Our simulation centres train nurses, doctors and ambulance crews in whole emergencies, from first look to resuscitation.
We need an adult full-body patient simulator that can be examined, moved and treated on an ordinary bed or table.

1. Volume: 200 a year.
2. It looks and feels like an adult man, 1.6 to 2.0 m tall and at most 600 mm across the shoulders. It wears ordinary clothes and weighs at most 45 kg without ballast.
3. Head, arms and legs move by hand and stay where a learner puts them. Hips and knees bend at least 80°. The trunk follows a backrest raised by 25°.
4. Chest compressions reach 50 mm with 350 to 550 N, even with the hands 40 mm to one side. The breastbone bears 600 N.
5. The mouth opens at least 35 mm. The airway takes bag and mask, and an 8 mm tracheal tube. The lungs take breaths of 700 ml, and each side of the chest rises with its own lung.
6. It breathes visibly by itself, up to 40 times a minute, and blinks. It has pulses at neck, left elbow, wrists, groins and feet, and sounds at chest, back and belly.
7. ECG leads with 4 mm snaps show a rhythm. Defibrillator shocks of up to 4 kV go into 50 ohm.
8. A vein in the right arm and a bone site in each shin take needles up to 25 mm long. What is injected is led out again.
9. It runs for 2.5 hours without cable or hose. A network cable with an RJ45 plug can be connected.
10. Our own staff can take off the skin of the chest, and take out windpipe and gullet, for washing and replacement.

Use is indoors, with daily handling, wet training fluids and wipe cleaning.

**Design reasoning**

**What loads the body**

Three loads set the structure. Compressions put 600 N on the breastbone, sometimes off centre. A raised leg of about 6.5 kg puts 27 N·m on its hip. Learners also drop limbs, so I allow twice the static load.

The trunk must hold the chest drive, air supply, boards and batteries. The space between spine and ribs is therefore the scarcest thing in the body.

**A steel skeleton inside hollow shells**

Solid foam over a skeleton would feel right, but leaves no room for equipment. Shells that carry the joints would creep at the bolts. So steel bones and frames take the loads, and hollow PVC shells give the shape.

The shells are rotationally moulded and then routed. At 200 a year this gives a closed thigh without a seam, which two injection-moulded halves would not. Walls are 5 mm on trunk, thighs and shins, 4 mm on the hip caps and 3 mm on the arms. Hands and feet are skinned foam, and the skins are pressed silicone.

The body measures 845 mm from hip to crown and 955 mm from hip to sole: 1.80 m. The shoulders are 520 mm wide.

**Joints that stay put without motors**

Nothing asks the limbs to move by themselves, so every limb joint is a friction joint. Elbows, knees, ankles and neck are hinges: a ground tongue with two flanged acetal bushes, squeezed by an M8 bolt over disc springs. One spring gives 815 N. With friction of 0.2 on two faces at a mean radius of 10 mm, that holds 2 × 0.2 × 815 × 0.010 = 3.3 N·m. Bending the fork's cheeks onto the bushes costs each joint about 0.4 N·m of this.

- The knee has three nested springs: 9.9 N·m against about 7 from a level lower leg.
- The neck's base has two: 6.6 N·m against about 4 from the head.
- The elbow has one: 3.3 N·m against about 2.

Shoulders and hips need three axes each, so they use swivels: a hollow spindle in an acetal bush, with a nut and disc spring that set the drag. With one spring I estimate 12 N·m at most. An arm of 2.5 kg with its centre 0.3 m out needs 7.4.

A leg needs 27. At the same pressure that takes a friction face of 36 × (27/12)^⅓ = 47 mm, which would cover the stop screw at 23 mm radius. I keep the smaller face and press it harder: four nested springs, on a spindle 3 mm longer, give the hip's flexion up to 4 × 12 = 48 N·m. Leg and drag are both estimates, and a raised leg still stays if either is a third worse. The acetal then bears about 13 MPa, a fifth of what it can. Half of the drag passes through the spindle's flats, so two keyed washers share it. Lifting the leg by its ankle, 0.88 m out, takes up to (27 + 48) / 0.88 = 85 N. A leg raised upright and spread to its stop at 35° also puts 27 × sin 35° = 15.5 N·m on the abduction swivel. One spring would let it fall, so two are nested there, for up to 24 N·m.

Yokes and links are folded from 6 mm S355. A leg on its stop gives 27,000 × 6 / (50 × 6²) = 90 MPa across their full 50 mm width, and 180 in a jolt. Beside the bush's seat and the stop's notch only 24 mm is left. If that took the whole load it would see 190 MPa, and 380 in a jolt, above the 355 at which S355 yields. Its real share must be worked out and tested before release, and the plate widened there if it yields. In 4 mm plate the jolt would reach 405 MPa and bend it.

**A chest that presses back**

An air cylinder could supply the chest's resistance. At 0.5 bar, 437 N needs a 106 mm bore. That reaches 53 mm from the centre line even without its wall, and the air tank starts at 51.

A steel spring of 5 mm wire and 50 mm outside diameter fits. Its rate is 8.1 N/mm and it is fitted 4 mm short, so 50 mm takes 54 × 8.1 = 437 N and the full 60 mm takes 518 N.

Hands beside the centre tilt the plunger, and its guides then rub. With two 20 mm bushes stacked end to end and friction of 0.1, the rubbing share at 40 mm is 2 × 0.1 × 40/20 = 0.4, and 50 mm would take 728 N. I set the centres 64.5 mm apart. The share falls to 0.124 and the force to 499 N.

The bushes are oil-filled bronze on a hardened 16 mm post. The post stands on the chassis, which passes 600 N to the back through six rubber mounts.

**Two lungs, and breathing without a bag**

Each lung lies between its ribs and a hinged aluminium plate. The plate swings 20° down and the ribs 5° up. With a bag of 106 × 82 mm centred 119 mm from the hinge, that is 0.436 × 119 × 106 × 82 = 451 ml a side. Plates and ribs hang on the compression plate, so they sink with it.

For its own breathing, a bladder under each side lifts the ribs. At 50 kPa on 1,550 mm², 37 mm from the hinge, it gives 2.9 N·m. The ribs' far end rises 172 × tan 5° = 15 mm.

**Head and airway**

The jaw turns 26°, which parts the incisors by 40 mm, and it slides 10 mm forward. The mouth's lining and throat are one soft silicone piece, folded in the cheeks so that they open with the jaw. The vocal cords leave an opening of 17 × 12 mm for the tracheal tube. Printed nylon backs the skin where a mask's rim bears: a form at nose and cheeks, and the jaw's chin below. Windpipe and gullet are bought corrugated hoses with beaded cuffs that pull out by hand.

**Pulses, shocks and needles**

Eleven bought solenoids give 3 N over 1 mm. Nine lie in soft pads, whose membrane takes about 0.6 N of it; the two in the neck push on the neck skin. Two micro servos work the eyelids.

Six studs screw into brass sockets in the trunk's shell. Two lead to a 50 ohm load, where 4 kV drives 80 A. Every stud's line has 47 kilohm on the ECG board, so the same shock sends 4,000 / 94,000 = 43 mA through its inputs.

Under each needle site stands a resin catch cup. Its floor lies 29.5 mm under the pad's top face, 4.5 mm beyond a 25 mm needle. Two ports feed and drain it.

**Making 200 a year**

Steel plates are laser cut, folded where needed and zinc plated. Hinge seats are ground, because the drag depends on flat faces. Spindles, studs and acetal bushes are turned. Ribs, jaw, face frame and panels are sintered from nylon powder, which allows their pockets and undercuts without moulds.

**Power, cables and hoses**

Two packs of 14.4 V and 3.4 Ah hold 98 Wh. Compressor, valves, pulses and the 5 V side draw 5 + 5 + 3.3 + 8.5 = 21.8 W if all work steadily. At 85% conversion that gives 3.8 hours.

Limb and head looms run through the swivels' bores. Their 6.4 mm plugs pass even the smallest, of 7 mm. In the trunk, leads and hoses keep beside or behind the space that the chest sweeps.

**Assembly and service**

Legs go onto the pelvis before the waist is joined, while their nuts can be reached. Then come shoulders, arms, neck and head, followed by air units, boards and batteries. The compression strut goes in next and the chest, built aside, is screwed to it. Belly pad and skin close the trunk. To open it, unscrew six studs and six skin buttons.

**Check against the brief**

1. Volume: the processes suit 200 a year; working time isn't worked out yet, and it is not costed.
2. Height 1.80 m and shoulders 520 mm: met. Mass: estimated at 40 kg, to be weighed. It wears a cotton shirt and trousers. Its limbs are bare PVC, so trainers must judge their feel; if too hard, they need a soft skin.
3. Hips 90°, knees 110°, waist 30°: met. Staying put: met by calculation for the neck's base, elbows and knees; not shown for the head's nod and turn, wrists and ankles, whose loads must be worked out; to be tested at shoulders and hips, whose drag is an estimate, at the hip up to 48 N·m against the leg's 27. A raised trunk sinks back, but it only has to follow the backrest.
4. Spring and guides take 437 N at 50 mm, and 499 N with hands 40 mm off. The stretched chest skin adds to this, so the force is to be tested. 600 N: to be tested.
5. Mouth 40 mm and lungs 900 ml: met by calculation. Mask seal and tube passage: to be tested. Each lung lifts only its own ribs; how far they rise under the shared chest skin is also to be tested.
6. Pulses, blinking and sounds are provided. The neck's pulses must pass 2.5 mm of skin, not a pad's 1 mm; if a trial shows them too faint, the skin must be thinner there. Forty breaths a minute: to be tested.
7. 4 mm snaps and 50 ohm: met. Heating in repeated shocks, and insulation with gel on the skin: to be tested.
8. Needle depth: met with 4.5 mm to spare along the pad's 19 mm ridge; past one end of it, the cup's weir stops a needle early. What is injected leaves through the drain port and a Luer socket, which needs a bag. Leakage: to be tested.
9. 3.8 hours by calculation, and an RJ45 socket: met.
10. The chest skin comes off: met. Windpipe and gullet snap out, but only once the skins of face, scalp and neck are off; whether staff manage this is to be tested. The tongue is bonded to the throat, so the two are changed together.

Other weak spots: at the top of the stroke the post reaches only 10 mm into the upper bush, though the force there is small. Nobody should lift the body by its hands. Someone will, and could fall or drop it if a hand that is only snapped on came off, so each hand is also glued to its core. About 4,700 mm² of glued faces lie along the pull: 40 kg on one hand puts 392 / 4,700 = 0.08 MPa on them, and twice that in a jolt. Before release, hand and wrist must be tested with the pull of such a lift. The nuts that set the drag of shoulder and hip flexion are reached only from inside the trunk, and a wrist's nut only by cutting off its hand. If a wrist slackens in an endurance test, its hand needs a fastening that can be undone. There is no separate emergency stop; the power button stops every drive. The splash cover shields only part of the base board, and ECG board, router and batteries lie above it. They need covers or a coating before release, then a test with wet fluids and wipe cleaning.

design.py (build123d, millimetres) builds the pieces and their assembly, and ends with product, the parts list, where each made piece names the folder of its shop programs. Part 1 of 5:

FILE: design.py
"""Adult full-body patient simulator, dressed, lying on an examination table.

Each link has its origin on the joint that carries it: x toward the head, y toward the patient's right, z out of the chest.
A steel skeleton with friction joints carries hollow shells and soft skins. Air, pulses, eyelids and sounds are powered.
"""
import math
from bisect import bisect
from collections import defaultdict, namedtuple
from contextlib import contextmanager
from functools import cache
from itertools import accumulate, product as pairs

from build123d import *


ADD, CUT, KEEP = Mode.ADD, Mode.SUBTRACT, Mode.INTERSECT
X, Y, Z = Vector(1, 0, 0), Vector(0, 1, 0), Vector(0, 0, 1)
SIDES = {"left": -1, "right": 1}
FAR = 1200  # beyond any piece

# ---------------------------------------------------------------- links
HIP_Y, WAIST_X = 90, 120
SHOULDER_X, SHOULDER_Y, NECK_X = 385, 208, 455
NECK, CROWN = 100, 170
UPPER_ARM, FOREARM, HAND = 320, 260, 180
THIGH, SHIN, SOLE = 440, 440, 75

# Ranges from the straight body
RANGE = {"waist": (0, 30), "neck": (-20, 20), "nod": (-25, 25), "head turn": (-60, 60),
         "shoulder flexion": (-20, 160), "shoulder abduction": (5, 95), "shoulder twist": (-60, 60), "elbow": (0, 110), "wrist": (-80, 80),
         "hip flexion": (0, 90), "hip abduction": (-4, 35), "hip twist": (-40, 40), "knee": (0, 110), "ankle": (-20, 35)}
JAW_OPEN, JAW_THRUST, BLINK, COMPRESSION, CHEST_RISE, LUNG_SWING, BEAT = 26, 10, 50, 60, 5, 20, 1

HIP_AT, RECLINE = (460, 8, 887), 12
POSE = {"waist": 0, "neck": -5, "nod": -5, "head turn": 0,
        "shoulder flexion": (-8.5, -8.5), "shoulder abduction": (10, 10), "shoulder twist": (-40, -40), "elbow": (17, 17), "wrist": (38, 38),
        "hip flexion": (7, 8), "hip abduction": (1, -2), "hip twist": (20, -12), "knee": (12, 19), "ankle": (22, 30)}

# ---------------------------------------------------------------- friction joints
PLATE, GIMBAL, FLANGE = 4, 6, 2  # steel of the frames, and of yokes and links; a bush's flange and a friction washer
PLAY, TIGHT, BOND, SQUEEZE = 0.1, 0.08, 0.15, 0.5  # running, pressed and bonded fits; the oversize of soft plugs
BUSH_PLAY = PLAY + TIGHT  # pressing a bush in closes its bore
CLEAR = {3: 3.4, 4: 4.5, 5: 5.5, 8: 9}  # clearance holes
BUTTON_D, BARB = 6, 0.8  # skins, lining and bags are held by soft buttons and barbs, so that the user can change them
Swivel = namedtuple("Swivel", "name d flats bore head head_h seat face hub stop stop_r spring nut_af nut_h length thread")
LARGE = Swivel("Large", 16, 14, 10, 24, 4, 20, 36, 25, 5, 23, (31.5, 16.3, 1.25, 1.6), 24, 8, 30, 17)  # spring: outside, bore, thickness, fitted height
SMALL = Swivel("Small", 12, 10.5, 7, 18, 3, 15, 23, 17.5, 4, 15.5, (23, 12.2, 1, 1.3), 18, 6, 23, 14)
TONGUE, CHEEK, CHEEK_R, TONGUE_R, TONGUE_SEAT = 7.4, 3, 16, 21, 17
FORK = TONGUE + 2 * FLANGE + PLAY  # the bolt draws the cheeks in by this play
BONE_STOCK = {TONGUE: 8, FORK: 12}  # the plates whose seats are ground to these sizes
HINGE_BOLT, HINGE_SEAT, HINGE_FACE, HINGE_PIN, HINGE_PIN_R, STOP_PIN = 8, 12, 30, 5, 19, 18
RIVET, RIVETS, FORK_ROOT = 5, (38, 56), 27  # from the hinge's axis
YOKE_SIDE, YOKE_TOP = 32, 30  # outer faces of a yoke from the joint's centre
SEAM = {"shoulder": 80, "hip": 100}  # the twisting seam from the joint's centre
CAP_TAB, CAP_SCREWS = 20, (26, 40)  # width; from the seam
HIP_BRACKET = HIP_Y - YOKE_SIDE - FLANGE
WAIST_BRACKET = HIP_BRACKET + FLANGE + PLATE
SHOULDER_BRACKET = 124
SPACER, SPACER_D, SPACER_WALL = SHOULDER_Y - YOKE_SIDE - PLATE - FLANGE - SHOULDER_BRACKET, 22, 2.5
PIVOT_CAP, WRIST_STOP = 24, 45  # across; degrees from the front

# ---------------------------------------------------------------- outer forms
# Rows: x, y from, y to, back, front, fullness (2 is an ellipse). Ends: the depths of the domes that close them.
Form = namedtuple("Form", "rows ends wall count step", defaults=(28, 14))
TORSO = Form(((-88, -144, 144, -88, 88, 2.6), (0, -144, 144, -88, 88, 2.6), (45, -146, 146, -100, 90, 2.8), (130, -150, 150, -104, 110, 3),
              (250, -154, 154, -104, 130, 3), (330, -154, 154, -104, 122, 3), (385, -154, 154, -98, 94, 3), (420, -151, 151, -86, 67, 2.8),
              (450, -120, 120, -70, 45, 2.4), (478, -66, 66, -54, 28, 2.2)), (88, 10), 5, 40, 12)
PELVIS = Form(((-92, -170, 170, -100, 80, 2.6), (10, -180, 180, -104, 92, 2.8), (70, -166, 166, -104, 99, 2.7), (100, -154, 154, -101, 99, 2.6),
               (130, -150, 150, -98, 97, 2.6)), (95, 20), 5, 40, 12)
HIP_CAP = Form(((-138, -79, 79, -78, 78, 2), (-100, -79, 79, -78, 78, 2), (-50, -77, 77, -78, 78, 2), (0, -73, 73, -73, 73, 2), (73, -73, 73, -73, 73, 2)), (30, 73), 4, 28, 9)
THIGH_FORM = Form(((-THIGH - 54, -55, 55, -54, 54, 2), (-THIGH, -55, 55, -54, 54, 2), (-380, -59, 59, -57, 62, 2.1), (-280, -72, 72, -70, 75, 2.1),
                   (-180, -78, 78, -77, 80, 2), (-100, -79, 79, -78, 78, 2), (-64, -79, 79, -78, 78, 2)), (54, 30), 5, 28, 10)
SHIN_FORM = Form(((-SHIN - 35, -35, 35, -35, 35, 2), (-SHIN, -35, 35, -35, 35, 2), (-390, -33, 33, -36, 35, 2), (-300, -42, 42, -48, 40, 2),
                  (-175, -57, 57, -70, 48, 2.1), (-95, -55, 55, -61, 51, 2), (-28, -54, 54, -53, 53, 2), (6, -54, 54, -53, 53, 2)), (35, 26), 5, 28, 9)
SHOULDER_CAP = Form(((-112, -50, 50, -52, 52, 2), (-80, -50, 50, -52, 52, 2), (-25, -52, 52, -52, 52, 2), (52, -52, 52, -52, 52, 2)), (26, 52), 3, 28, 7)
UPPER_ARM_FORM = Form(((-UPPER_ARM - 42, -41, 41, -42, 42, 2), (-UPPER_ARM, -41, 41, -42, 42, 2), (-265, -42, 42, -44, 43, 2), (-180, -47, 47, -50, 53, 2),
                       (-80, -50, 50, -52, 52, 2), (-48, -50, 50, -52, 52, 2)), (42, 26), 3, 24, 8)
FOREARM_FORM = Form(((-FOREARM - 26, -28, 28, -28, 28, 2), (-FOREARM, -28, 28, -28, 28, 2), (-220, -29, 29, -31, 31, 2), (-140, -38, 38, -39, 39, 2),
                     (-75, -43, 43, -41, 44, 2), (-22, -41, 41, -41, 41, 2), (8, -41, 41, -41, 41, 2)), (20, 24), 3, 28, 8)
NECK_FORM = Form(((-36, -47, 47, -40, 60, 2), (0, -54, 54, -54, 62, 2), (45, -53, 53, -51, 60, 2), (NECK, -54, 54, -52, 56, 2), (NECK + 15, -52, 52, -49, 52, 2)), (0, 0), 2.5)
HEAD = Form(((-64, -38, 38, 10, 112, 2.2), (-42, -56, 56, -25, 116, 2.3), (-10, -68, 68, -56, 118, 2.5), (20, -74, 74, -68, 116, 2.6), (45, -77, 77, -76, 116, 2.6),
             (85, -77, 77, -79, 119, 2.4), (CROWN, -77, 77, -79, 117, 2.2)), (16, 85), 2.5, 64, 5)
SKULL = HEAD._replace(wall=3.5, count=36, step=7)
SKIN = 2.5
# Relief of the face: x, y (and its mirror), half height, half width, rise
FEATURES = ((17, 0, 11, 11, 17), (36, 0, 20, 8, 11), (12, 14, 7, 7, 7), (73, 28, 8, 24, 4), (55, 32, 15, 21, -6), (55, 32, 10, 13, 6.5),
            (28, 46, 17, 17, 5), (-6, 0, 6, 21, 5), (-21, 0, 6, 19, 5.5), (-31, 0, 6, 20, -1.5), (-46, 0, 10, 20, 4))
HAIRLINE = Plane((62, 0, -4), x_dir=(0, 1, 0), z_dir=(-0.6, 0, 0.8))  # the seam between face skin and scalp
EAR_AT, EAR = (36, 70, 8), (30, 16, 13)  # half length, half width, stand-off
PALM = Form(((-108, -10, 10, -41, 43, 3), (-85, -13, 13, -42, 44, 2.8), (-55, -18, 18, -39, 43, 2.4), (-24, -26, 26, -30, 31, 2), (-0.5, -27, 27, -27, 27, 2)), (12, 0), 0, 24, 7)
HAND_CORE_D, HAND_CUP, HAND_CUP_BORE, HAND_TANG = 43, ((19, PLATE), (19, 14), (21.5, 14), (18.5, 19)), 26, 50
FINGERS = ((32, 171, 9.5), (11, HAND, 10), (-10, 174, 9.5), (-30, 155, 8.5))  # across the palm, tip, radius
THUMB = ((-122, 62, 9), (-88, 58, 11), (-58, 42, 13), (-30, 18, 11))  # x, z, radius
FOOT = Form(((-SOLE, -40, 40, -54, 158, 2.8), (-65, -46, 46, -62, 168, 2.8), (-54, -45, 45, -61, 152, 2.6), (-41, -42, 42, -58, 108, 2.4),
             (-26, -40, 40, -52, 64, 2.2), (-13, -38, 38, -44, 43, 2)), (0, 0), 0, 36, 4)
TOES = ((-29, 196, 12), (-8, 192, 8.5), (9, 185, 8), (24.5, 175, 7.2), (38.5, 162, 6.5))  # across the right foot, tip, radius
TOE_X, ANKLE_SOCKET = -64.5, 38
FOOT_BORE, FOOT_BORES = 7, [((-18, y, 4), (-42, y, 66)) for y in (-13, 13)]  # for the leads, from the ankle to the pulse pads

# ---------------------------------------------------------------- inside the trunk
FLOOR, MOUNT = -83, 16  # underside of the frames; height of their rubber mounts
CHASSIS_TOP = FLOOR + PLATE
TORSO_MOUNTS, PELVIS_MOUNTS = tuple(pairs((140, 226, 300), (-24, 24))), tuple(pairs((15, 65), (-20, 20)))
CHEST_OPENING, GROMMET, GROMMETS = ((55, 385), (-128, 128), 45), 8, ((222, -42), (222, 42))
BEAM_Z, BEAM_POSTS = -44, tuple(pairs((345, 376), (-60, 60)))
NECK_POST_SCREWS, NECK_POST_TOP, CARINA_SCREW = (372, 398), 8, 368
CARINA_X, CARINA_Z, CARINA_END, GULLET_PORT = 388, 29, 410, (-22, 19)
COVER_Z, SHEET = -24, 3
COVER_POSTS = ((78, -47), (78, 47), (160, -96), (160, 96))
STERNUM_X, CHEST_PLATE_Z, SPINE, SHELF_ENDS, SHELF_Y = 260, 72, 28, (287, 340), 102
CHEST_PLATE_TOP = CHEST_PLATE_Z + PLATE
SPRING_D, SPRING_WIRE, SPRING_COILS, SPRING_FREE, SEAT = 50, 5, 8.5, 146, 6  # 8.1 N/mm
CAP_FLANGE, CAP_HUB, CAP_HOLES, SPRING_PILOT = 3, 14, (-15, 15), 39  # the plunger's head
SPRING_FITTED = CHEST_PLATE_Z - CAP_FLANGE - CHASSIS_TOP - SEAT
POST_FLANGE, POST_SCREWS, POST_STOP, POST_BOSS = 74, ((-31, 0), (31, 0)), SEAT + 3, (28, 15)  # its foot: the stop's height, and the boss that passes the chassis
POST_D, POST, POST_END, POST_TIGHT = 16, 135, 14, 0.035  # its end is an s6 fit in the foot
PLUNGER_D, PLUNGER_PIN, PIN_LENGTH = 34, 24, 32  # its pin, from the chest plate
PLUNGER = CHEST_PLATE_Z - COMPRESSION - CHASSIS_TOP - POST_STOP
GUIDE_D, GUIDE, GUIDE_FIT, GUIDE_PROUD = 20, 20, 0.05, 3  # the plunger's two bushes; the upper one centres the chest plate
BREASTBONE_SCREWS = (205, 320)
RIB_HINGE, RIB_PIN, RIB_PIN_LENGTH, RIB_EAR, RIB_LUGS = (350, 86), 6, 200, 44.5, (34, 49.5, 86)
RIB_X, RIB_Y, RIB_FLOOR, RIB_WALL, RIB_WEBS = (178, 378), (14, 122), 86, 2, (184, 245)
RIB_ROOF = 4  # bears hands that press beside the breastbone
BLADDER_AT, BLADDER_D, BLADDER_H = (313, 72), 50, RIB_FLOOR - CHEST_PLATE_TOP
PNEUMO_AT, PNEUMO = (336, 78, 94), (20, 28, 14)  # in an open well between the second and third ribs
LUNG_X, LUNG_Y, LUNG_W, LUNG_H, LUNG_STEM = (178, 284), 72, 82, RIB_FLOOR - CHEST_PLATE_Z, 272  # each takes 0.45 l, a fifth of it by lifting its ribs
LUNG_EAR, EAR_R, BAND_X, BAND_Y, LUNG_BUTTON_X = 27, 7, 295, 110, 234
BAND_W, BAND_T = 14, 1.5  # 22 cmH2O at full swing
DEPTH_SENSOR, LUNG_SENSOR, SENSOR_SCREW = (181, 0), (216, 119), 9
BOARD_AT, BOARD, BOARD_HOLES, BOARD_POST = (156, 0), (120, 170, 1.6), tuple(pairs((-54, 54), (-76, 0, 76))), 10
BOARD_Z = CHASSIS_TOP + BOARD_POST
ECG_AT, ECG_BOARD, ECG_HOLES, ECG_POST = (126, 48), (84, 62, 1.6), tuple(pairs((-34, 34), (-22, 22))), 35
# Single-pole locking sockets of the ECG board, named for the studs that they reach; each has a peg beside its pin
ECG_PADS = {name: (10.5 * (k - 2.5), 25.5) for k, name in enumerate(("APEX", "RL", "RA", "LA", "LL", "STERNUM"))}
ECG_PEG, ECG_PEG_D = (1.5, 3.25), 1.6
BATTERY_AT, BATTERY, TRAY_EAR, CUSHION = (126, -44), (77, 85, 22.5), 2, 1
COVER_TOP = COVER_Z + PLATE
CLAMP_Z = COVER_TOP + TRAY_EAR + 2 * BATTERY[2]
# The looms of head and limbs part at plugs that pass the spindles' bores
PLUG_D, PLUG, PLUG_SEAT = 6.4, 22, 7
BEAM_PLUGS, COVER_PLUGS = {"left arm": (376, -38), "right arm": (376, 38), "head": (398, -26)}, {"left leg": (78, 0), "right leg": (78, 22)}
# Bought units on a base with two ears: middle, size, distance of the screws
Unit = namedtuple("Unit", "at size screws")
COMPRESSOR, TANK = Unit((279, -71), (92, 56, 42), 104), Unit((279, 71), (92, 40, 42), 104)
VALVES, SHOCK_LOAD, ROUTER = Unit((319, 0), (56, 26, 30), 68), Unit((72, 0), (56, 26, 22), 68), Unit((126, 48), (58, 58, 22), 70)
SPEAKER_D, SPEAKER_H, SPEAKER_RECESS = 32, 12, 7  # those in the chest lie below the ribs, clear of the hands
BACK_SPEAKERS = tuple(pairs((185, 262, 335), (-158, 158)))  # x, degrees round from the front
LUNG_SPEAKERS, HEART_SPEAKER = ((318, 38), (292, 96), (208, 88)), (206, 38)
BELLY_SPEAKERS, BELLY_Z, STOMACH_AT = tuple(pairs((92, 140), (-45, 45))), 52, (122, 0)
ECG_STUDS, SHOCK_STUDS = ((402, -48), (402, 48), (120, -72), (120, 72)), ((402, 29), (180, -70))
LEAD_WAYS = 180, 180, 180, 0, 0, -90  # in which each stud's lead leaves, in degrees from the head
Terminal = namedtuple("Terminal", "d flats bore head head_h length thread nut_af nut_h")
STUD_SOCKET, SOCKET_MOUTH = Terminal(10, 8.5, 5, 16, SKIN, 16, 12, 16, 5), 2
ANCHOR, ANCHOR_PEG, ANCHOR_TAIL, TIE_X = 4, (10.5, 4), (7, 6, 9.2), 26  # thickness; the peg's place and hole; the tail's width, underside and top
RING_LUG = 20, 0.8  # length from its eye, thickness
SKIN_BUTTONS, SKIN_X, SKIN_Z = tuple(pairs((65, 235, 325), (-76, 76))), (42, 414), 12
SKIN_ARMHOLE = (345, SKIN_Z), (365, 34)  # the skin's edge rises between these points
NIPPLE, NAVEL_X = (280, 100), 85
DRAINS, DRAIN_D, GUARD_BORE, GUARD_DEPTH, INSERT = ((275, -90), (275, 90)), 32, 28, 27, 5  # the hole of a knurled M4 insert
PANEL, PANEL_DEPTH, PANEL_SCREWS, FLANK_PANEL, FILL_PANEL_X = (84, 38), 20, 49, (112, -42), -172
PAD, PAD_TOP, RIM, LUER_D = (44, 18, 10), 1.5, 2.5, 8
DRAIN_NOTCH = DRAIN_D + 2 * RIM + 1  # in the chest skin
CUP_DEPTH, CUP_FLOOR, CUP_WEIR = 31, 3, 9.5  # a 25 mm bone needle ends 4.5 short of the floor
CUP_PORT = 13, 8, CUP_FLOOR + 2.5 - CUP_DEPTH
PULSE, PULSE_PLATE, PULSE_HEAD, MEMBRANE = (20, 13, 14), (26, 1), (6, 2), 1  # a solenoid's length, width and depth under the skin
GROIN, GENITAL_X, GENITAL_D = (35, 36), -45, 50
URETHRA, URETHRA_D, CATHETER, URINE_D = 40, 10, 6.5, 36  # passes an 18 Fr Foley catheter, and holds its 10 ml balloon
WRIST_PULSE_X, VEIN_PAD_X, SHIN_PAD_X = -212, -222, -75
# Pulse and Korotkoff sounds lie in the left elbow's crease, below a cuff that ends 25 above its axis: x, degrees round from the front
BRACHIAL, ARM_SPEAKER, ARM_SPEAKER_SIZE = (13 - UPPER_ARM, 41), (11 - UPPER_ARM, -42), (20, 8)
LUER_PORTS = (-150, 100), (-125, 100)  # feed and drain of a needle site
CAROTID_X, CAROTID_ANGLE = -7, 36
RESERVOIR_SCREWS = (-232, -362)
# Screws from a limb's shell into its bone: x, degrees round from the front
LUGS = {THIGH_FORM: ((-200, 180), (-335, 180)), SHIN_FORM: ((-150, 0), (-270, 180), (-345, 180)),
        UPPER_ARM_FORM: ((-155, 180), (-235, 180)), FOREARM_FORM: ((-110, 180), (-185, 180))}

# ---------------------------------------------------------------- inside the head
YAW_X, SKULL_SCREW_X, SKULL_SCREW_Z = 50, 74, (9, 28)
SHELF_X, FRAME_SCREWS = YAW_X + FLANGE + PLATE, ((-25, 38), (25, 38))
EYE, EYE_R, LID_R, LID_HUB, LID_PIN, LID_FLAT = (55, 32, 95), 12, 13.6, 15.5, 2, 0.6
SERVO_CASE, SERVO_Y, SERVO_SCREWS = (13.5, 6.2, 16), 16.2, (47, 70)  # length, width, height; its front face
FACE_PLATE = (76, 79)
FORM_WALL, FORM_Z, FORM_LEGS, FORM_SOLE = 4.5, 84, ((12, -26), (12, 26)), 4  # the hard form under the face
SMALL_INSERT = 4  # hole and length of a knurled M3 insert
SCALP_BUTTONS, FACE_BUTTONS = ((164, 0), (120, -92), (120, 92), (62, -118), (62, 118), (44, -162), (44, 162)), ((100, -74), (100, 74), (146, 0))
JAW_AT, JAW_Y, JAW_PIN, JAW_GUIDE, JAW_BAR = (28, 32), 54, 4, 16, 12  # the incisors part by 40
BITE_X, TEETH_Z, TEETH_H, ARCH_R, TOOTH_BOSS = -13, 112, 10, 27, 7.5
LIPS, LIP_Z, LIP_R, LIP_BEAD, LIP_SLEEVE = (3.5, 25), 113, 66, (1.5, 2), (3, 4)  # half the slit; the curve of the lining's rim; width and depth of its bead, and of the sleeve round it
PLEATS, PLEAT_WALL = (BITE_X - 6, BITE_X + 6), 1.2
PLEAT = (17, 10, 56, 99), (32.5, 10, 64, 98.5), (44, 5, 76, 89)  # y, width, back and front of each fold in the lining's cheeks
THROAT_Y, MOUTH_Y, MOUTH_Z, THROAT_WALL = 21, 32, (72, 84), 2  # between these heights it widens into the mouth
THROAT_X = BITE_X - TEETH_H - THROAT_WALL, BITE_X + TEETH_H + THROAT_WALL
THROAT_BEND, THROAT_R, THROAT_TURN = (-49, 85), (24, 69), 60  # it curves round the tongue's root; the rear wall is 83 from the teeth
LARYNX_R, GULLET_R, EPIGLOTTIS, GLOTTIS = 39.5, 59, 13, (17, 12)  # from the bend's centre; the cords pass an 8 mm tracheal tube
PALATE, PALATE_Z, THROAT_BUTTON_Z = 4, 54, 62
TONGUE_AT, TONGUE_DOME, TONGUE_WALL, NOSTRIL = (-27, 0, 86.5), (15, 18), 1.5, (5, 8.5, 127)
WINDPIPE_D, GULLET_D, BRONCHUS_D, TUBE_D, HOSE_WALL, CUFF = 20, 14, 8, 4, 1.5, 8
CUFF_TIGHT, CUFF_BEAD, SEAT_STRETCH = 0.3, 0.6, 2  # each hose is pressed into a smaller bore, and the soft throat is stretched over its cuffs
BRONCHUS_SEAT, TUBE_SEAT = BRONCHUS_D - CUFF_TIGHT, TUBE_D - CUFF_TIGHT

# ---------------------------------------------------------------- clothes and table
CLOTH, CROTCH = 0.8, 160
SHIRT = Form(((-95, -184, 184, -109, 103, 2.8), (-60, -177, 177, -109, 104, 2.7), (-15, -162, 162, -106, 104, 2.7), (40, -162, 162, -106, 106, 2.8), (130, -166, 166, -109, 124, 3),
              (250, -166, 166, -109, 141, 3), (330, -168, 168, -109, 131, 3), (385, -190, 190, -102, 106, 2.9), (420, -200, 200, -92, 84, 2.6),
              (450, -150, 150, -77, 62, 2.3), (484, -62, 62, -60, 46, 2.1)), (0, 0), CLOTH, 56, 14)
COLLAR = Form(((-45, -60, 60, -60, 72, 2), (10, -62, 62, -63, 71, 2), (70, -70, 70, -72, 82, 2)), (0, 0), CLOTH)
SLEEVE = Form(((-572, -33, 33, -33, 33, 2), (-535, -35, 35, -36, 36, 2), (-505, -46, 46, -45, 47, 2), (-400, -52, 52, -50, 53, 2), (-320, -53, 53, -52, 53, 2),
               (-180, -56, 56, -60, 61, 2), (-60, -59, 59, -61, 61, 2), (60, -59, 59, -60, 60, 2)), (0, 60), CLOTH, 28, 14)
TROUSERS = Form(((-940, -64, 64, -100, 56, 2.5), (-888, -60, 60, -94, 53, 2.4), (-780, -54, 54, -82, 50, 2.1), (-620, -69, 67, -82, 56, 2.1), (-440, -70, 70, -72, 64, 2.1), (-280, -82, 81, -84, 84, 2.1),
                 (-160, -90, 87, -90, 94, 2.2), (-95, -128, 90, -100, 94, 2.4), (-30, -215, 94, -108, 98, 2.7), (WAIST_X - 95, -274, 94, -109, 103, 2.8)), (0, 0), CLOTH, 40, 15)
HEM = Plane((-912, 0, 0), z_dir=(1, 0, -0.22))  # hangs over the heel
YOKE = (-70, FAR), (0, 135), (-FAR, -40)  # the part of the trousers that it lies on
WAISTBAND, PLACKET = ((-14, 24), (-FAR, FAR), (-100, FAR)), ((-94, 400), (-16, 16), (0, FAR))
CUFF_SEAM = (-532, -529), (-FAR, FAR), (-FAR, FAR)
SLEEVE_SEAMS, TROUSER_SEAMS, SHIRT_SEAMS = (-FAR, -410, -195, -140, FAR), (-FAR, -590, -350, -220, FAR), (-FAR, -22, 100, FAR)
CABINET, PLINTH = (1150, 440, 660), 110
FOLD_X, BACKREST, MATTRESS_W, MATTRESS, SEAT_RISE = 450, 830, 690, 130, 18
SEAT_Z = HIP_AT[2] + (FOLD_X - HIP_AT[0]) * math.tan(math.radians(RECLINE)) + PELVIS.rows[1][3] / math.cos(math.radians(RECLINE))
SHELF, SHELF_W, SHELF_DROOP = 300, 470, 27
SIDE_DRAWER, END_DRAWER, DRAWER_PITCH = (600, 134, 380), (420, 140, 380), 152


# ================================================================ modelling helpers
def frame(at, z=Z, x=None):
    """A place whose z axis points along z and whose x axis is the nearest to x."""
    z = Vector(z).normalized()
    x = Vector(x) if x is not None else X if abs(z.X) < 0.9 else Z
    return Plane(at, x_dir=x - z * x.dot(z), z_dir=z).location


def point(place, *at):
    return (place * Pos(*at)).position


def way(place, vector):
    return point(place, *vector) - place.position


def polar(r, degrees):
    return r * math.cos(math.radians(degrees)), r * math.sin(math.radians(degrees))


def box(x=(-FAR, FAR), y=(-FAR, FAR), z=(-FAR, FAR)):
    (x0, x1), (y0, y1), (z0, z1) = sorted(x), sorted(y), sorted(z)
    return Solid.make_box(x1 - x0, y1 - y0, z1 - z0, Plane((x0, y0, z0)))


def block(x, y, z, mode=ADD, r=0, about=Axis.Z):
    """A feature: a box between the limits, its edges along one axis rounded."""
    solid = box(x, y, z)
    add(solid.fillet(r, solid.edges().filter_by(about) if about else solid.edges()) if r else solid, mode=mode)


def rod(d, start, end, mode=ADD):
    """A feature: a round boss, or with CUT a hole, from point to point."""
    along = Vector(end) - Vector(start)
    add(Solid.make_cylinder(d / 2, along.length, Plane(start, z_dir=along)), mode=mode)


def both(half):
    return -half, half


def outline(*corners, r=0):
    with BuildSketch() as sketch:
        area = sum(a[0] * b[1] - a[1] * b[0] for a, b in zip(corners, corners[1:] + corners[:1]))
        Polygon(*(corners if area > 0 else corners[::-1]), align=None)
        if r:
            fillet(sketch.vertices(), r)
    return sketch.sketch


def oblong(x, y, r=0):
    return outline((x[0], y[0]), (x[1], y[0]), (x[1], y[1]), (x[0], y[1]), r=r)


def mirrored(*half, r=0):
    """An outline that is symmetric about its x axis."""
    return outline(*half, *[(x, -y) for x, y in half[::-1] if y], r=r)


def stadium(at, length, width):
    with BuildSketch() as sketch:
        with Locations(at):
            SlotOverall(length, width)
    return sketch.sketch


def circles(d, *places, mode=CUT):
    """A feature of a sketch: round holes, or with ADD round lobes."""
    for place in places:
        add(Face(Wire.make_circle(d / 2, Plane((*place, 0)))), mode=mode)


def prism(sketch, thickness):
    with BuildPart() as part:
        extrude(sketch, thickness, dir=Z)
    return part.part


def turned(profile, bore=0):
    """A round piece from its outer profile (radius, z), with z rising."""
    with BuildPart() as part:
        revolve(Plane.XZ * outline((bore / 2, profile[0][1]), *profile, (bore / 2, profile[-1][1])), Axis.Z)
    return part.part


def tube(d, bore, length):
    return turned(((d / 2, 0), (d / 2, length)), bore)


def button(grip, barb=BARB):
    """A soft button that stands on z = 0, and is pushed through a wall as thick as grip."""
    r = BUTTON_D / 2
    return turned(((r, -1), (r, grip), (r + barb, grip), (r + barb, grip + 0.6), (r - 1, grip + 3)))


def other_hand(shape):
    with BuildPart() as part:
        add(shape.mirror(Plane.XZ))
    return part.part


# A bent piece: its base, and flanges {x of the outer face: sketch of (height, y)}, folded up at a radius of one thickness
Bent = namedtuple("Bent", "thickness base flanges")


def flats(bent):
    """What stays flat of a bent piece: the base, and (x, sketch, y from, y to) for each flange."""
    corner = 2 * bent.thickness
    base, legs = bent.base, []
    for x, sketch in bent.flanges.items():
        leg = sketch & oblong((corner, FAR), both(FAR))
        root = [v.Y for v in leg.vertices() if abs(v.X - corner) < 1e-6]
        legs.append((x, leg, min(root), max(root)))
        base -= oblong((x - math.copysign(corner, x), 2 * x), (min(root), max(root)))
    return base, legs


def folded(bent):
    t, (base, legs) = bent.thickness, flats(bent)
    with BuildPart() as part:
        extrude(base, t, dir=Z)
        for x, leg, y0, y1 in legs:
            side = math.copysign(1, x)
            with BuildSketch(Plane.XZ.offset(-y1)):
                circles(4 * t, (x - side * 2 * t, 2 * t), mode=ADD)
                circles(2 * t, (x - side * 2 * t, 2 * t))
                add(oblong((x - side * 2 * t, x), (0, 2 * t)), mode=KEEP)
            extrude(amount=y1 - y0)
            extrude(Plane((x, 0, 0), x_dir=Z, z_dir=-X) * leg, t, dir=X * -side)
    return part.part


def blend(rows, x):
    """The row at x, on curves that pass through the given rows and never overshoot them."""
    k = min(max(bisect([r[0] for r in rows], x) - 1, 0), len(rows) - 2)

    def rate(j, i):
        near = rows[max(j - 1, 0):j + 2]
        p, q = [(b[i] - a[i]) / (b[0] - a[0]) for a, b in (near[:2], near[-2:])]
        return 2 * p * q / (p + q) if p * q > 0 else 0

    h = rows[k + 1][0] - rows[k][0]
    t = (x - rows[k][0]) / h
    return [(1 + 2 * t) * (1 - t) ** 2 * rows[k][i] + t * (1 - t) ** 2 * h * rate(k, i) + t * t * (3 - 2 * t) * rows[k + 1][i] + t * t * (t - 1) * h * rate(k + 1, i)
            for i in range(1, len(rows[0]))]


def section(form, x, angles):
    """Points of a form's surface at x, at degrees round from its front toward +y."""
    y0, y1, z0, z1, n = blend(form.rows, x)
    size = math.prod(math.sqrt(1 - (1 - gone / depth) ** 2) for depth, gone in zip(form.ends, (x - form.rows[0][0], form.rows[-1][0] - x)) if 0 < gone < depth)
    points = []
    for c, s in (polar(1, a) for a in angles):
        r = size / (abs(s) ** n + abs(c) ** n) ** (1 / n)
        points.append(Vector(x, (y0 + y1 + (y1 - y0) * r * s) / 2, (z0 + z1 + (z1 - z0) * r * c) / 2))
    return points


def spot(form, x, angle=0, out=0):
    """A place on a form's surface, with z pointing out of it."""
    before, at, after = section(form, x, (angle - 0.1, angle, angle + 0.1))
    normal = (section(form, x + 0.1, [angle])[0] - section(form, x - 0.1, [angle])[0]).cross(after - before).normalized()
    return frame(at + normal * out, normal)


def front_spot(form, x, y, out=0):
    _, half, _, _, n = blend(form.rows, x)
    return spot(form, x, math.degrees(math.atan2(y / half, (1 - abs(y / half) ** n) ** (1 / n))), out)


@cache
def hull(form, inset=0, relief=None):
    """The solid of a form, lofted through even sections; inset moves its surface inward, and relief displaces it."""
    first, last = form.rows[0][0] + form.ends[0] / 250, form.rows[-1][0] - form.ends[1] / 250
    fine = [first + (last - first) * (1 - math.cos(math.pi * k / 200)) / 2 for k in range(201)]
    rims = [section(form, x, (0, 90, 180, 270)) for x in fine]
    run = [0, *accumulate(sum((p - q).length for p, q in zip(a, b)) / 4 for a, b in zip(rims, rims[1:]))]
    count = round(run[-1] / form.step)
    between = [(bisect(run, s) - 1, s) for s in (run[-1] * k / count for k in range(1, count))]
    stations = [first, *(fine[i] + (fine[i + 1] - fine[i]) * (s - run[i]) / (run[i + 1] - run[i]) for i, s in between), last]
    angles = [360 * k / form.count - 180 for k in range(form.count)]
    if form == HEAD:  # closer together on the face
        angles = [a - polar(32, a)[1] for a in angles]
    net = [[relief(p) if relief else p for p in section(form, x, angles)] for x in stations]
    wires = []
    for i, ring in enumerate(net):
        before, after = net[max(i - 1, 0)], net[min(i + 1, count)]
        moved = [p - (after[k] - before[k]).cross(ring[(k + 1) % form.count] - ring[k - 1]).normalized() * inset for k, p in enumerate(ring)]
        if i in (0, count):  # a closed end moves in; the room runs past an open one
            x = stations[i] + (inset if form.ends[i > 0] else -bool(inset)) * (-1 if i else 1)
            moved = [Vector(x, p.Y, p.Z) for p in moved]
        wires.append(Wire([Edge.make_spline(moved, periodic=True, parameters=list(range(form.count + 1)))]))
    return Solid.make_loft(wires)


# A rotational moulding: windows routed from its front, back and flanks, holes (place, diameter), countersunk holes, and the places of slanted pad windows
Shell = namedtuple("Shell", "form front back holes flanks sunk inset slanted", defaults=((), (), (), 0, ()))
LAP = 0.5  # the cuts from front and back each pass the middle by this


def trimmed(shell):
    with BuildPart() as part:
        add(hull(shell.form, shell.inset))
        add(hull(shell.form, shell.inset + shell.form.wall), mode=CUT)
        for side, windows in ((1, shell.front), (-1, shell.back)):
            for window in windows:
                extrude(Pos(0, 0, -side * LAP) * window, FAR, dir=Z * side, mode=CUT)
        for window in shell.flanks:
            extrude(Plane.XZ * window, FAR, both=True, mode=CUT)
        for place in shell.slanted:
            extrude(place * pad_window(0), PAD[2], both=True, mode=CUT)
        for place, d in shell.holes:
            rod(d, point(place, 0, 0, 2), point(place, 0, 0, -shell.form.wall - d / 4), CUT)
        for place in shell.sunk:
            add(place * Rot(0, 0, 45) * turned(((CLEAR[4] / 2, -shell.form.wall - 1), (CLEAR[4] / 2, -2.25), (6.5, 2))), mode=CUT)  # for ISO 10642 M4
    return part.part


# ================================================================ swivels and hinges
def key_hole(size, at=(0, 0), turn=0):
    """A feature of a sketch: the keyed hole of a spindle, and a lobe with the tapped hole of its stop screw."""
    place = Pos(*at) * Rot(0, 0, turn)
    screw = tuple(point(place, size.stop_r, 0))[:2]
    circles(3 * size.stop, screw, mode=ADD)
    circles(size.stop, screw)
    add(place * two_flats(size, 2 * PLAY), mode=CUT)


def two_flats(size, play):
    with BuildSketch() as sketch:
        Circle((size.d + play) / 2)
        Rectangle(2 * size.d, size.flats + play, mode=KEEP)
    return sketch.sketch


def arc_slot(at, r, width, start, end):
    with BuildSketch() as sketch:
        SlotArc(Edge.make_three_point_arc(*(Vector(at) + Vector(polar(r, a)) for a in (start, (start + end) / 2, end))), width)
    return sketch.sketch


def bush_seat(size, at, zero, sense, joint):
    """A feature of a sketch: the seat of a swivel's bush, and the notch whose ends stop the joint."""
    circles(size.seat, at)
    add(arc_slot(at, size.stop_r, CAP_HEAD[size.stop] + PLAY, *(zero + sense * a for a in RANGE[joint])), mode=CUT)


def tongue_seat(at, zero, sense, joint):
    """The same in the tongue of a hinge."""
    circles(HINGE_SEAT, at)
    add(arc_slot(at, HINGE_PIN_R, HINGE_PIN + PLAY, *(zero + sense * a for a in RANGE[joint])), mode=CUT)


def spindle_profile(size, extra=0):
    r, head, end = size.d / 2, size.head / 2, size.length + extra
    return (head - 0.5, -size.head_h), (head, 0.5 - size.head_h), (head, 0), (r, 0), (r, end - 0.8), (r - 0.8, end)


def spindle(size, extra=0):
    with BuildPart() as part:
        add(turned(spindle_profile(size, extra), size.bore))
        for side in (-1, 1):
            block(both(size.d), (side * size.flats / 2, side * size.d), (0, FAR), CUT)
    return part.part


def flanged_profile(face, flange, d, length):
    return (face / 2, 0), (face / 2, flange), (d / 2, flange), (d / 2, length - 0.4), (d / 2 - 0.4, length)


def bush_profile(size):
    return flanged_profile(size.face, FLANGE, size.seat + TIGHT, FLANGE + PLATE - 0.2)


def friction_washer(size):
    with BuildSketch() as sketch:
        Circle(size.face / 2)
        circles(size.d + 0.3, (0, 0))
    return sketch.sketch


def keyed_washer(size):
    with BuildSketch() as sketch:
        Circle(size.face / 2)
        add(two_flats(size, 2 * PLAY), mode=CUT)
    return sketch.sketch


def keyed_disc(size, r):
    with BuildSketch() as sketch:
        Circle(r)
        key_hole(size)
    return sketch.sketch


SHOULDER_EXTRA = SPACER + 2 * PLATE - GIMBAL
HIP_EXTRA = 3  # for the nested springs of the hip's flexion
HINGE_BUSH = (HINGE_FACE / 2 - 1.2, 0), (HINGE_FACE / 2, 0.5), *flanged_profile(HINGE_FACE, FLANGE, HINGE_SEAT + TIGHT, FLANGE + TONGUE / 2 - 0.2)[1:]  # its bevel leads it into the fork


def make_large_spindle():
    return spindle(LARGE)


def make_small_spindle():
    return spindle(SMALL)


def make_shoulder_spindle():
    return spindle(LARGE, SHOULDER_EXTRA)


def make_hip_spindle():
    return spindle(LARGE, HIP_EXTRA)


def make_shoulder_spacer():
    return tube(SPACER_D, SPACER_D - 2 * SPACER_WALL, SPACER)


def make_large_bush():
    return turned(bush_profile(LARGE), LARGE.d + BUSH_PLAY)


def make_small_bush():
    return turned(bush_profile(SMALL), SMALL.d + BUSH_PLAY)


def make_hinge_bush():
    return turned(HINGE_BUSH, HINGE_BOLT + BUSH_PLAY)


def make_large_friction_washer():
    return prism(friction_washer(LARGE), FLANGE)


def make_small_friction_washer():
    return prism(friction_washer(SMALL), FLANGE)


def make_large_keyed_washer():
    return prism(keyed_washer(LARGE), FLANGE)


def make_small_keyed_washer():
    return prism(keyed_washer(SMALL), FLANGE)


def make_large_keyed_disc():
    return prism(keyed_disc(LARGE, LARGE.hub), PLATE)


def make_shoulder_stop_disc():
    """Welded to the yoke through the spacer, so that the stop's torque passes no flat of the spindle."""
    return prism(keyed_disc(LARGE, LARGE.face / 2 + 1), PLATE)


def make_small_keyed_disc():
    return prism(keyed_disc(SMALL, SMALL.hub), PLATE)


def make_hinge_cheek():
    with BuildPart() as part:
        with BuildSketch():
            add(mirrored((0, CHEEK_R), (RIVETS[1] + 10, 11)))
            Circle(CHEEK_R)
            circles(HINGE_BOLT + 2 * PLAY, (0, 0))
            circles(HINGE_PIN, (HINGE_PIN_R, 0))
            circles(RIVET + PLAY, *[(x, 0) for x in RIVETS])
        extrude(amount=CHEEK)
    return part.part


def make_neck_link():
    with BuildPart() as part:
        with BuildSketch():
            add(oblong((0, NECK), (-13, 8)))
            circles(2 * CHEEK_R, (0, 0), (NECK, 0), mode=ADD)
            circles(HINGE_BOLT + 2 * PLAY, (0, 0), (NECK, 0))
            circles(HINGE_PIN, (HINGE_PIN_R, 0), (NECK - HINGE_PIN_R, 0))
            circles(RIVET + PLAY, *[(x, 0) for x in RIVETS])
        extrude(amount=CHEEK)
    return part.part


# ================================================================ gimbals of shoulders and hips
CAPS = {"shoulder": SHOULDER_CAP, "hip": HIP_CAP}


def ear(size, height, y=0):
    """A feature of a sketch: a flange that ends round a swivel's axis."""
    add(oblong((0, height), (y - size.hub, y + size.hub)))
    circles(2 * size.hub, (height, y), mode=ADD)


def yoke(joint):
    """Keyed to the flexion spindle by its flange; its base carries the abduction bush."""
    with BuildSketch() as base:
        add(oblong((0, YOKE_SIDE), both(LARGE.hub)))
        Circle(LARGE.hub)
        bush_seat(LARGE, (0, 0), 90, 1, f"{joint} abduction")
    with BuildSketch() as flange:
        ear(LARGE, YOKE_TOP)
        if joint == "hip":
            key_hole(LARGE, (YOKE_TOP, 0), 90)
        else:
            add(Pos(YOKE_TOP, 0) * Rot(0, 0, 90) * two_flats(LARGE, 2 * PLAY), mode=CUT)
    return Bent(GIMBAL, base.sketch, {YOKE_SIDE: flange.sketch})


def link(joint):
    """Keyed to the abduction spindle by its long flange; its base carries the twist bush, its tab the cap."""
    reach, cap = SEAM[joint] - PLATE - FLANGE, CAPS[joint]
    _, wide, _, deep, _ = blend(cap.rows, -SEAM[joint])
    tab_x = round((deep - cap.wall) * math.sqrt(1 - (CAP_TAB / 2 / (wide - cap.wall)) ** 2) - 0.1, 1)
    with BuildSketch() as base:
        add(mirrored((-tab_x, CAP_TAB / 2), (2 * GIMBAL + 2 - tab_x, CAP_TAB / 2), (-28, LARGE.hub), (YOKE_TOP + FLANGE + GIMBAL, LARGE.hub)))
        bush_seat(LARGE, (0, 0), -90, 1, f"{joint} twist")
    with BuildSketch() as flange:
        ear(LARGE, reach)
        key_hole(LARGE, (reach, 0), 180)
    with BuildSketch() as tab:
        add(oblong((0, CAP_SCREWS[1] + 2), both(CAP_TAB / 2), 3))
        circles(4, *[(h - PLATE - FLANGE, 0) for h in CAP_SCREWS])
    return Bent(GIMBAL, base.sketch, {-tab_x: tab.sketch, YOKE_TOP + FLANGE + GIMBAL: flange.sketch})


def make_shoulder_yoke():
    return folded(yoke("shoulder"))


def make_hip_yoke():
    return folded(yoke("hip"))


def make_shoulder_link():
    return folded(link("shoulder"))


def make_hip_link():
    return folded(link("hip"))


# ================================================================ bones
# A bone is drawn flat: its x is the link's x, its y the link's z, and its middle plane lies at z = 0.
UPRIGHT = Rot(90, 0, 0)
LUG_THREAD = 12


def edge_holes(form):
    """Places of the tapped holes in a bone's lugs, with z pointing out of them."""
    return [UPRIGHT.inverse() * spot(form, x, angle, -form.wall - 0.6) for x, angle in LUGS[form]]


def lugs(form):
    for place in edge_holes(form):
        a, b = (tuple(point(place, x, 0))[:2] for x in both(7))
        add(outline(a, b, (b[0] + 7, 0), (a[0] - 7, 0)))


def cup_seat(form, x, *along):
    """Points of the edge of a bone on which the catch cup of the needle site at x stands."""
    return [tuple(point(UPRIGHT.inverse() * spot(form, x), s, 0, -CUP_DEPTH))[:2] for s in along]


def swivel_end(size, x, side, shank):
    """A feature of a sketch: the end at x that a keyed disc is welded to, with a window for spindle and loom."""
    wide, window = size.hub - 2, size.length + size.head_h + 2
    add(mirrored((x, wide), (x + side * (window + 4), wide), (x + side * (window + 18), shank)))
    add(oblong((x - side * 5, x + side * window), both(size.head / 2 + 0.5), 2), mode=CUT)


def bone(sketch, thickness, seats, tapped=(), half=FAR):
    """seats: the limits along x between which both faces are ground to the thickness; half: their half width."""
    with BuildPart() as part:
        extrude(sketch, BONE_STOCK[thickness] / 2, both=True)
        for x, side in pairs(seats, (-1, 1)):
            block(x, both(half), (side * thickness / 2, side * FAR), CUT)
        for place in tapped:
            rod(4, point(place, 0, 0, 1), point(place, 0, 0, -LUG_THREAD), CUT)
            rod(3.3, place.position, point(place, 0, 0, -LUG_THREAD - 2), CUT)
    return part.part


def upper_bone(form, joint, length, half, web, screws=(), seat=None):
    with BuildSketch() as sketch:
        add(oblong((FORK_ROOT - length, -SEAM[joint] - 10), both(half), 3))
        add(outline((-SEAM[joint] - 36, 0), (-SEAM[joint] - 75, -web), (0.3 * length - length, 4 - web), (FORK_ROOT + 12 - length, 0)))
        lugs(form)
        if seat:
            add(outline(*seat, (seat[1][0] + 14, 0), (seat[0][0] - 7, 0)))
        swivel_end(LARGE, -SEAM[joint], -1, half)
        circles(RIVET + PLAY, *[(x - length, 0) for x in RIVETS])
        circles(4, *[(x, 0) for x in screws])
    return bone(sketch.sketch, FORK, [(-FAR, RIVETS[1] + 12 - length)], edge_holes(form))


def make_thigh_bone():
    return upper_bone(THIGH_FORM, "hip", THIGH, 16, 52, RESERVOIR_SCREWS)


def make_upper_arm_bone():
    return upper_bone(UPPER_ARM_FORM, "shoulder", UPPER_ARM, 13, 32, seat=cup_seat(UPPER_ARM_FORM, VEIN_PAD_X, -15, 15))


def make_shin_bone():
    with BuildSketch() as sketch:
        add(outline((0, 14), (-40, 14), *cup_seat(SHIN_FORM, SHIN_PAD_X, 15, -24), (-115, 28), (-200, 26), (-400, 14), (-SHIN, 14), (-SHIN, -14), (-400, -14), (-270, -34), (-130, -40), (-60, -14), (0, -14)))
        circles(2 * TONGUE_R, (0, 0), (-SHIN, 0), mode=ADD)
        lugs(SHIN_FORM)
        tongue_seat((0, 0), 0, -1, "knee")
        tongue_seat((-SHIN, 0), 180, 1, "ankle")
    return bone(sketch.sketch, TONGUE, [(-TONGUE_SEAT, FAR), (-FAR, TONGUE_SEAT - SHIN)], edge_holes(SHIN_FORM))


def make_forearm_bone():
    with BuildSketch() as sketch:
        add(oblong((20 - FOREARM, 0), both(10)))
        Circle(TONGUE_R)
        lugs(FOREARM_FORM)
        swivel_end(SMALL, PLATE - FOREARM, 1, 10)
        tongue_seat((0, 0), 0, 1, "elbow")
    return bone(sketch.sketch, TONGUE, [(-TONGUE_SEAT, FAR)], edge_holes(FOREARM_FORM))


def make_skull_pivot():
    with BuildSketch() as sketch:
        Circle(TONGUE_R)
        swivel_end(SMALL, YAW_X - PLATE, -1, 10)
        tongue_seat((0, 0), 180, -1, "nod")
    return bone(sketch.sketch, TONGUE, [(-FAR, TONGUE_SEAT)])


def neck_post_holes():
    return [*(frame((x, BEAM_Z + PLATE, 0), -Y) for x in NECK_POST_SCREWS), frame((CARINA_SCREW, NECK_POST_TOP, 0), Y)]


def make_neck_post():
    foot = BEAM_Z + PLATE
    with BuildSketch() as sketch:
        add(outline((362, foot), (405, foot), (405, -14), (NECK_X, -12), (NECK_X, NECK_POST_TOP), (362, NECK_POST_TOP), r=2))
        circles(2 * TONGUE_R, (NECK_X, 0), mode=ADD)
        tongue_seat((NECK_X, 0), 0, 1, "neck")
    return bone(sketch.sketch, TONGUE, [(NECK_X - TONGUE_SEAT, FAR)], neck_post_holes())


def make_foot_core():
    with BuildSketch() as sketch:
        add(outline((-FORK_ROOT, -14), (-FORK_ROOT, 14), (-46, 32), (-68, 32), (-68, -32), (-46, -32), r=3))
        circles(RIVET + PLAY, *[(-x, 0) for x in RIVETS])
    return bone(sketch.sketch, FORK, [both(FAR)], half=CHEEK_R + 2)


def make_hand_core():
    """Runs on the wrist's spindle. The hand is pulled over the barb of its cup and glued on, and two tangs reach into the palm."""
    with BuildPart() as part:
        with BuildSketch():
            Circle(HAND_CORE_D / 2)
            bush_seat(SMALL, (0, 0), WRIST_STOP, 1, "wrist")
        extrude(amount=PLATE)
        add(hand_grip(HAND_CUP_BORE))
    return part.part


def hand_grip(bore=0):
    with BuildPart() as part:
        add(turned(HAND_CUP, bore))
        for side in (-1, 1):
            block((side * (HAND_CUP_BORE / 2 + 0.1), side * 17.5), both(8), (HAND_CUP[-1][1] - 4, HAND_TANG), r=2)
    return part.part


# ================================================================ frames
def pelvis_frame():
    """A channel: its x lies across the body, and its y points to the head."""
    with BuildSketch() as base:
        add(oblong(both(HIP_BRACKET), (0, 80)))
        circles(5, *[(y, x) for x, y in PELVIS_MOUNTS])
    with BuildSketch() as side:
        add(outline((0, 0), (20, 0), (-FLOOR, -LARGE.hub), (-FLOOR + LARGE.hub, 0), (-FLOOR + LARGE.hub, WAIST_X), (-FLOOR - 15, WAIST_X + 18), (20, 80), (0, 80)))
        circles(2 * LARGE.hub, (-FLOOR, 0), (-FLOOR, WAIST_X), mode=ADD)
        bush_seat(LARGE, (-FLOOR, 0), -90, 1, "hip flexion")
        bush_seat(LARGE, (-FLOOR, WAIST_X), 90, -1, "waist")
    return Bent(PLATE, base.sketch, {x: side.sketch for x in both(HIP_BRACKET)})


def unit_screws(unit, across=False):
    return [(unit.at[0] + (0 if across else s), unit.at[1] + (s if across else 0)) for s in both(unit.screws / 2)]

def torso_chassis():
    """Lies like the pelvis frame; its ears are keyed to the waist's spindles."""
    tapped = [*BEAM_POSTS, *COVER_POSTS, *unit_screws(COMPRESSOR), *unit_screws(TANK), *unit_screws(VALVES, True),
              *unit_screws(SHOCK_LOAD, True), *((STERNUM_X + y, x) for x, y in POST_SCREWS)]
    root = WAIST_BRACKET - 2 * PLATE
    with BuildSketch() as base:
        add(Rot(0, 0, 90) * mirrored((42, root), (94, root), (94, 82), (150, 102), (340, 102), (386, 72)))
        circles(5, *[(y, x) for x, y in TORSO_MOUNTS])
        circles(4, *[(-y, x) for x, y in tapped])
        circles(3, *[(y, BOARD_AT[0] + x) for x, y in BOARD_HOLES])
        circles(POST_BOSS[0] + 4 * PLAY, (0, STERNUM_X))
        circles(GROMMET, *[(y, x) for x, y in GROMMETS])  # for the leads of the back speakers
    with BuildSketch() as side:
        add(outline((0, 42), (20, 42), (-FLOOR - 18, -16), (-FLOOR + 16, 18), (20, 88), (0, 88)))
        circles(2 * LARGE.hub, (-FLOOR, 0), mode=ADD)
        key_hole(LARGE, (-FLOOR, 0), 90)
    return Bent(PLATE, base.sketch, {x: side.sketch for x in both(WAIST_BRACKET)})


def shoulder_beam():
    with BuildSketch() as base:
        add(Rot(0, 0, 90) * mirrored((337, 70), (SHOULDER_X - LARGE.hub, 95), (SHOULDER_X - LARGE.hub, SHOULDER_BRACKET), (SHOULDER_X + LARGE.hub, SHOULDER_BRACKET)))
        circles(CLEAR[4], *[(y, x) for x, y in BEAM_POSTS], *[(0, x) for x in NECK_POST_SCREWS])
        circles(PLUG_SEAT + 2 * PLAY, *[(-y, x) for x, y in BEAM_PLUGS.values()])
    with BuildSketch() as side:
        ear(LARGE, -BEAM_Z, SHOULDER_X)
        bush_seat(LARGE, (-BEAM_Z, SHOULDER_X), -90, 1, "shoulder flexion")
    return Bent(PLATE, base.sketch, {x: side.sketch for x in both(SHOULDER_BRACKET)})


def skull_bracket():
    """Runs on the head's turning spindle: its x lies across the head, its y points to the face."""
    half = HEAD.rows[-1][2] - SKIN - SKULL.wall - 0.2
    z0, z1 = SKULL_SCREW_Z[0] - 7, SKULL_SCREW_Z[1] + 7
    with BuildSketch() as base:
        add(Rot(0, 0, 90) * mirrored((-25, 20), (z0, 48), (z0, half), (z1, half), (z1, 48), (47, 34)))
        bush_seat(SMALL, (0, 0), 0, 1, "head turn")
        circles(4, *FRAME_SCREWS)
    with BuildSketch() as tab:
        add(oblong((0, SKULL_SCREW_X - YAW_X + 5), (z0, z1), 3))
        circles(4, *[(SKULL_SCREW_X - YAW_X - FLANGE, z) for z in SKULL_SCREW_Z])
    return Bent(PLATE, base.sketch, {x: tab.sketch for x in both(half - 0.4)})


def make_pelvis_frame():
    return folded(pelvis_frame())


def make_torso_chassis():
    return folded(torso_chassis())


def make_shoulder_beam():
    return folded(shoulder_beam())


def make_skull_bracket():
    return folded(skull_bracket())


# ================================================================ shells
def beyond(form, x, side):
    """The window that takes off a form's end."""
    wide = max(row[2] for row in form.rows) + 24
    return oblong((x, form.rows[-(side > 0)][0] + side * 24), both(wide), 11)


def pad_window(x, y=0):
    return stadium((x, y), *PAD[:2])


def luer_holes(form):
    return [(spot(form, *at), LUER_D) for at in LUER_PORTS]


def brachial_pad():
    return Location(spot(UPPER_ARM_FORM, *BRACHIAL).position, (-BRACHIAL[1], 0, 0))


def stud_places():
    """On the torso shell, with x along each stud's lead."""
    return [spot(TORSO, *at) * Rot(0, 0, turn) for at, turn in zip(ECG_STUDS + SHOCK_STUDS, LEAD_WAYS)]


def inner_seat(form, place, r):
    """How far under a place a flat face of radius r meets the hollow side of a shell's wall."""
    wall = hull(form, form.wall).faces().sort_by(SortBy.AREA)[-1]
    rays = [Axis(point(place, *polar(r, a)), way(place, -Z)) for a in range(0, 360, 45)]
    return max(min((hit - ray.position).length for hit, _ in wall.find_intersection_points(ray)) for ray in rays)


def lug_screws(form):
    return [spot(form, *lug) for lug in LUGS[form]]


def lug_holes(form):
    return [(place, CLEAR[4]) for place in lug_screws(form)]


def pivot_holes(form, x):
    return [(frame((x, y, 0), Y * y), PIVOT_CAP) for y in blend(form.rows, x)[:2]]


def cap_screws(joint):
    return [spot(CAPS[joint], h - SEAM[joint], 180) for h in CAP_SCREWS]


def mount_holes(form, mounts):
    """Where the screws of the rubber mounts bear on the back."""
    places = []
    for x, y in mounts:
        _, half, z0, z1, n = blend(form.rows, x)
        places.append(frame((x, y, (z0 + z1 - (z1 - z0) * (1 - ((abs(y) - 4) / half) ** n) ** (1 / n)) / 2), -Z))
    return places


def flank(side, x=0):
    """The torso's flank at the height of the panels, x from their middle."""
    x, z = FLANK_PANEL[0] + x, FLANK_PANEL[1]
    z0, z1, n = blend(TORSO.rows, x)[2:]
    down = (2 * z - z0 - z1) / (z1 - z0)
    return spot(TORSO, x, side * math.degrees(math.atan2((1 - abs(down) ** n) ** (1 / n), down)))


def armhole_window():
    """Passes the shoulder's stop disc and its lobe."""
    with BuildSketch() as sketch:
        circles(LARGE.face + 4, (SHOULDER_X, 0), mode=ADD)
        circles(24, (SHOULDER_X - LARGE.stop_r + 2, 0), mode=ADD)
    return sketch.sketch


def torso_shell():
    waist = beyond(TORSO, -25, -1)
    holes = [*((place, CLEAR[5]) for place in mount_holes(TORSO, TORSO_MOUNTS)),
             *((spot(TORSO, *at), SPEAKER_D) for at in BACK_SPEAKERS), *((spot(TORSO, *at), DRAIN_D) for at in DRAINS),
             *((place, STUD_SOCKET.d + 2 * PLAY) for place in stud_places()), *((place * Pos(ANCHOR_PEG[0], 0, 0), ANCHOR_PEG[1]) for place in stud_places()),
             *((spot(TORSO, *at), INSERT) for at in SKIN_BUTTONS),
             *((flank(side, x), INSERT) for side in (-1, 1) for x in both(PANEL_SCREWS))]
    return Shell(TORSO, [waist, oblong(*CHEST_OPENING), oblong((416, 540), both(58), 55)], [waist, oblong((459, 540), both(58), 20)], holes, [stadium(FLANK_PANEL, *PANEL), armhole_window()])
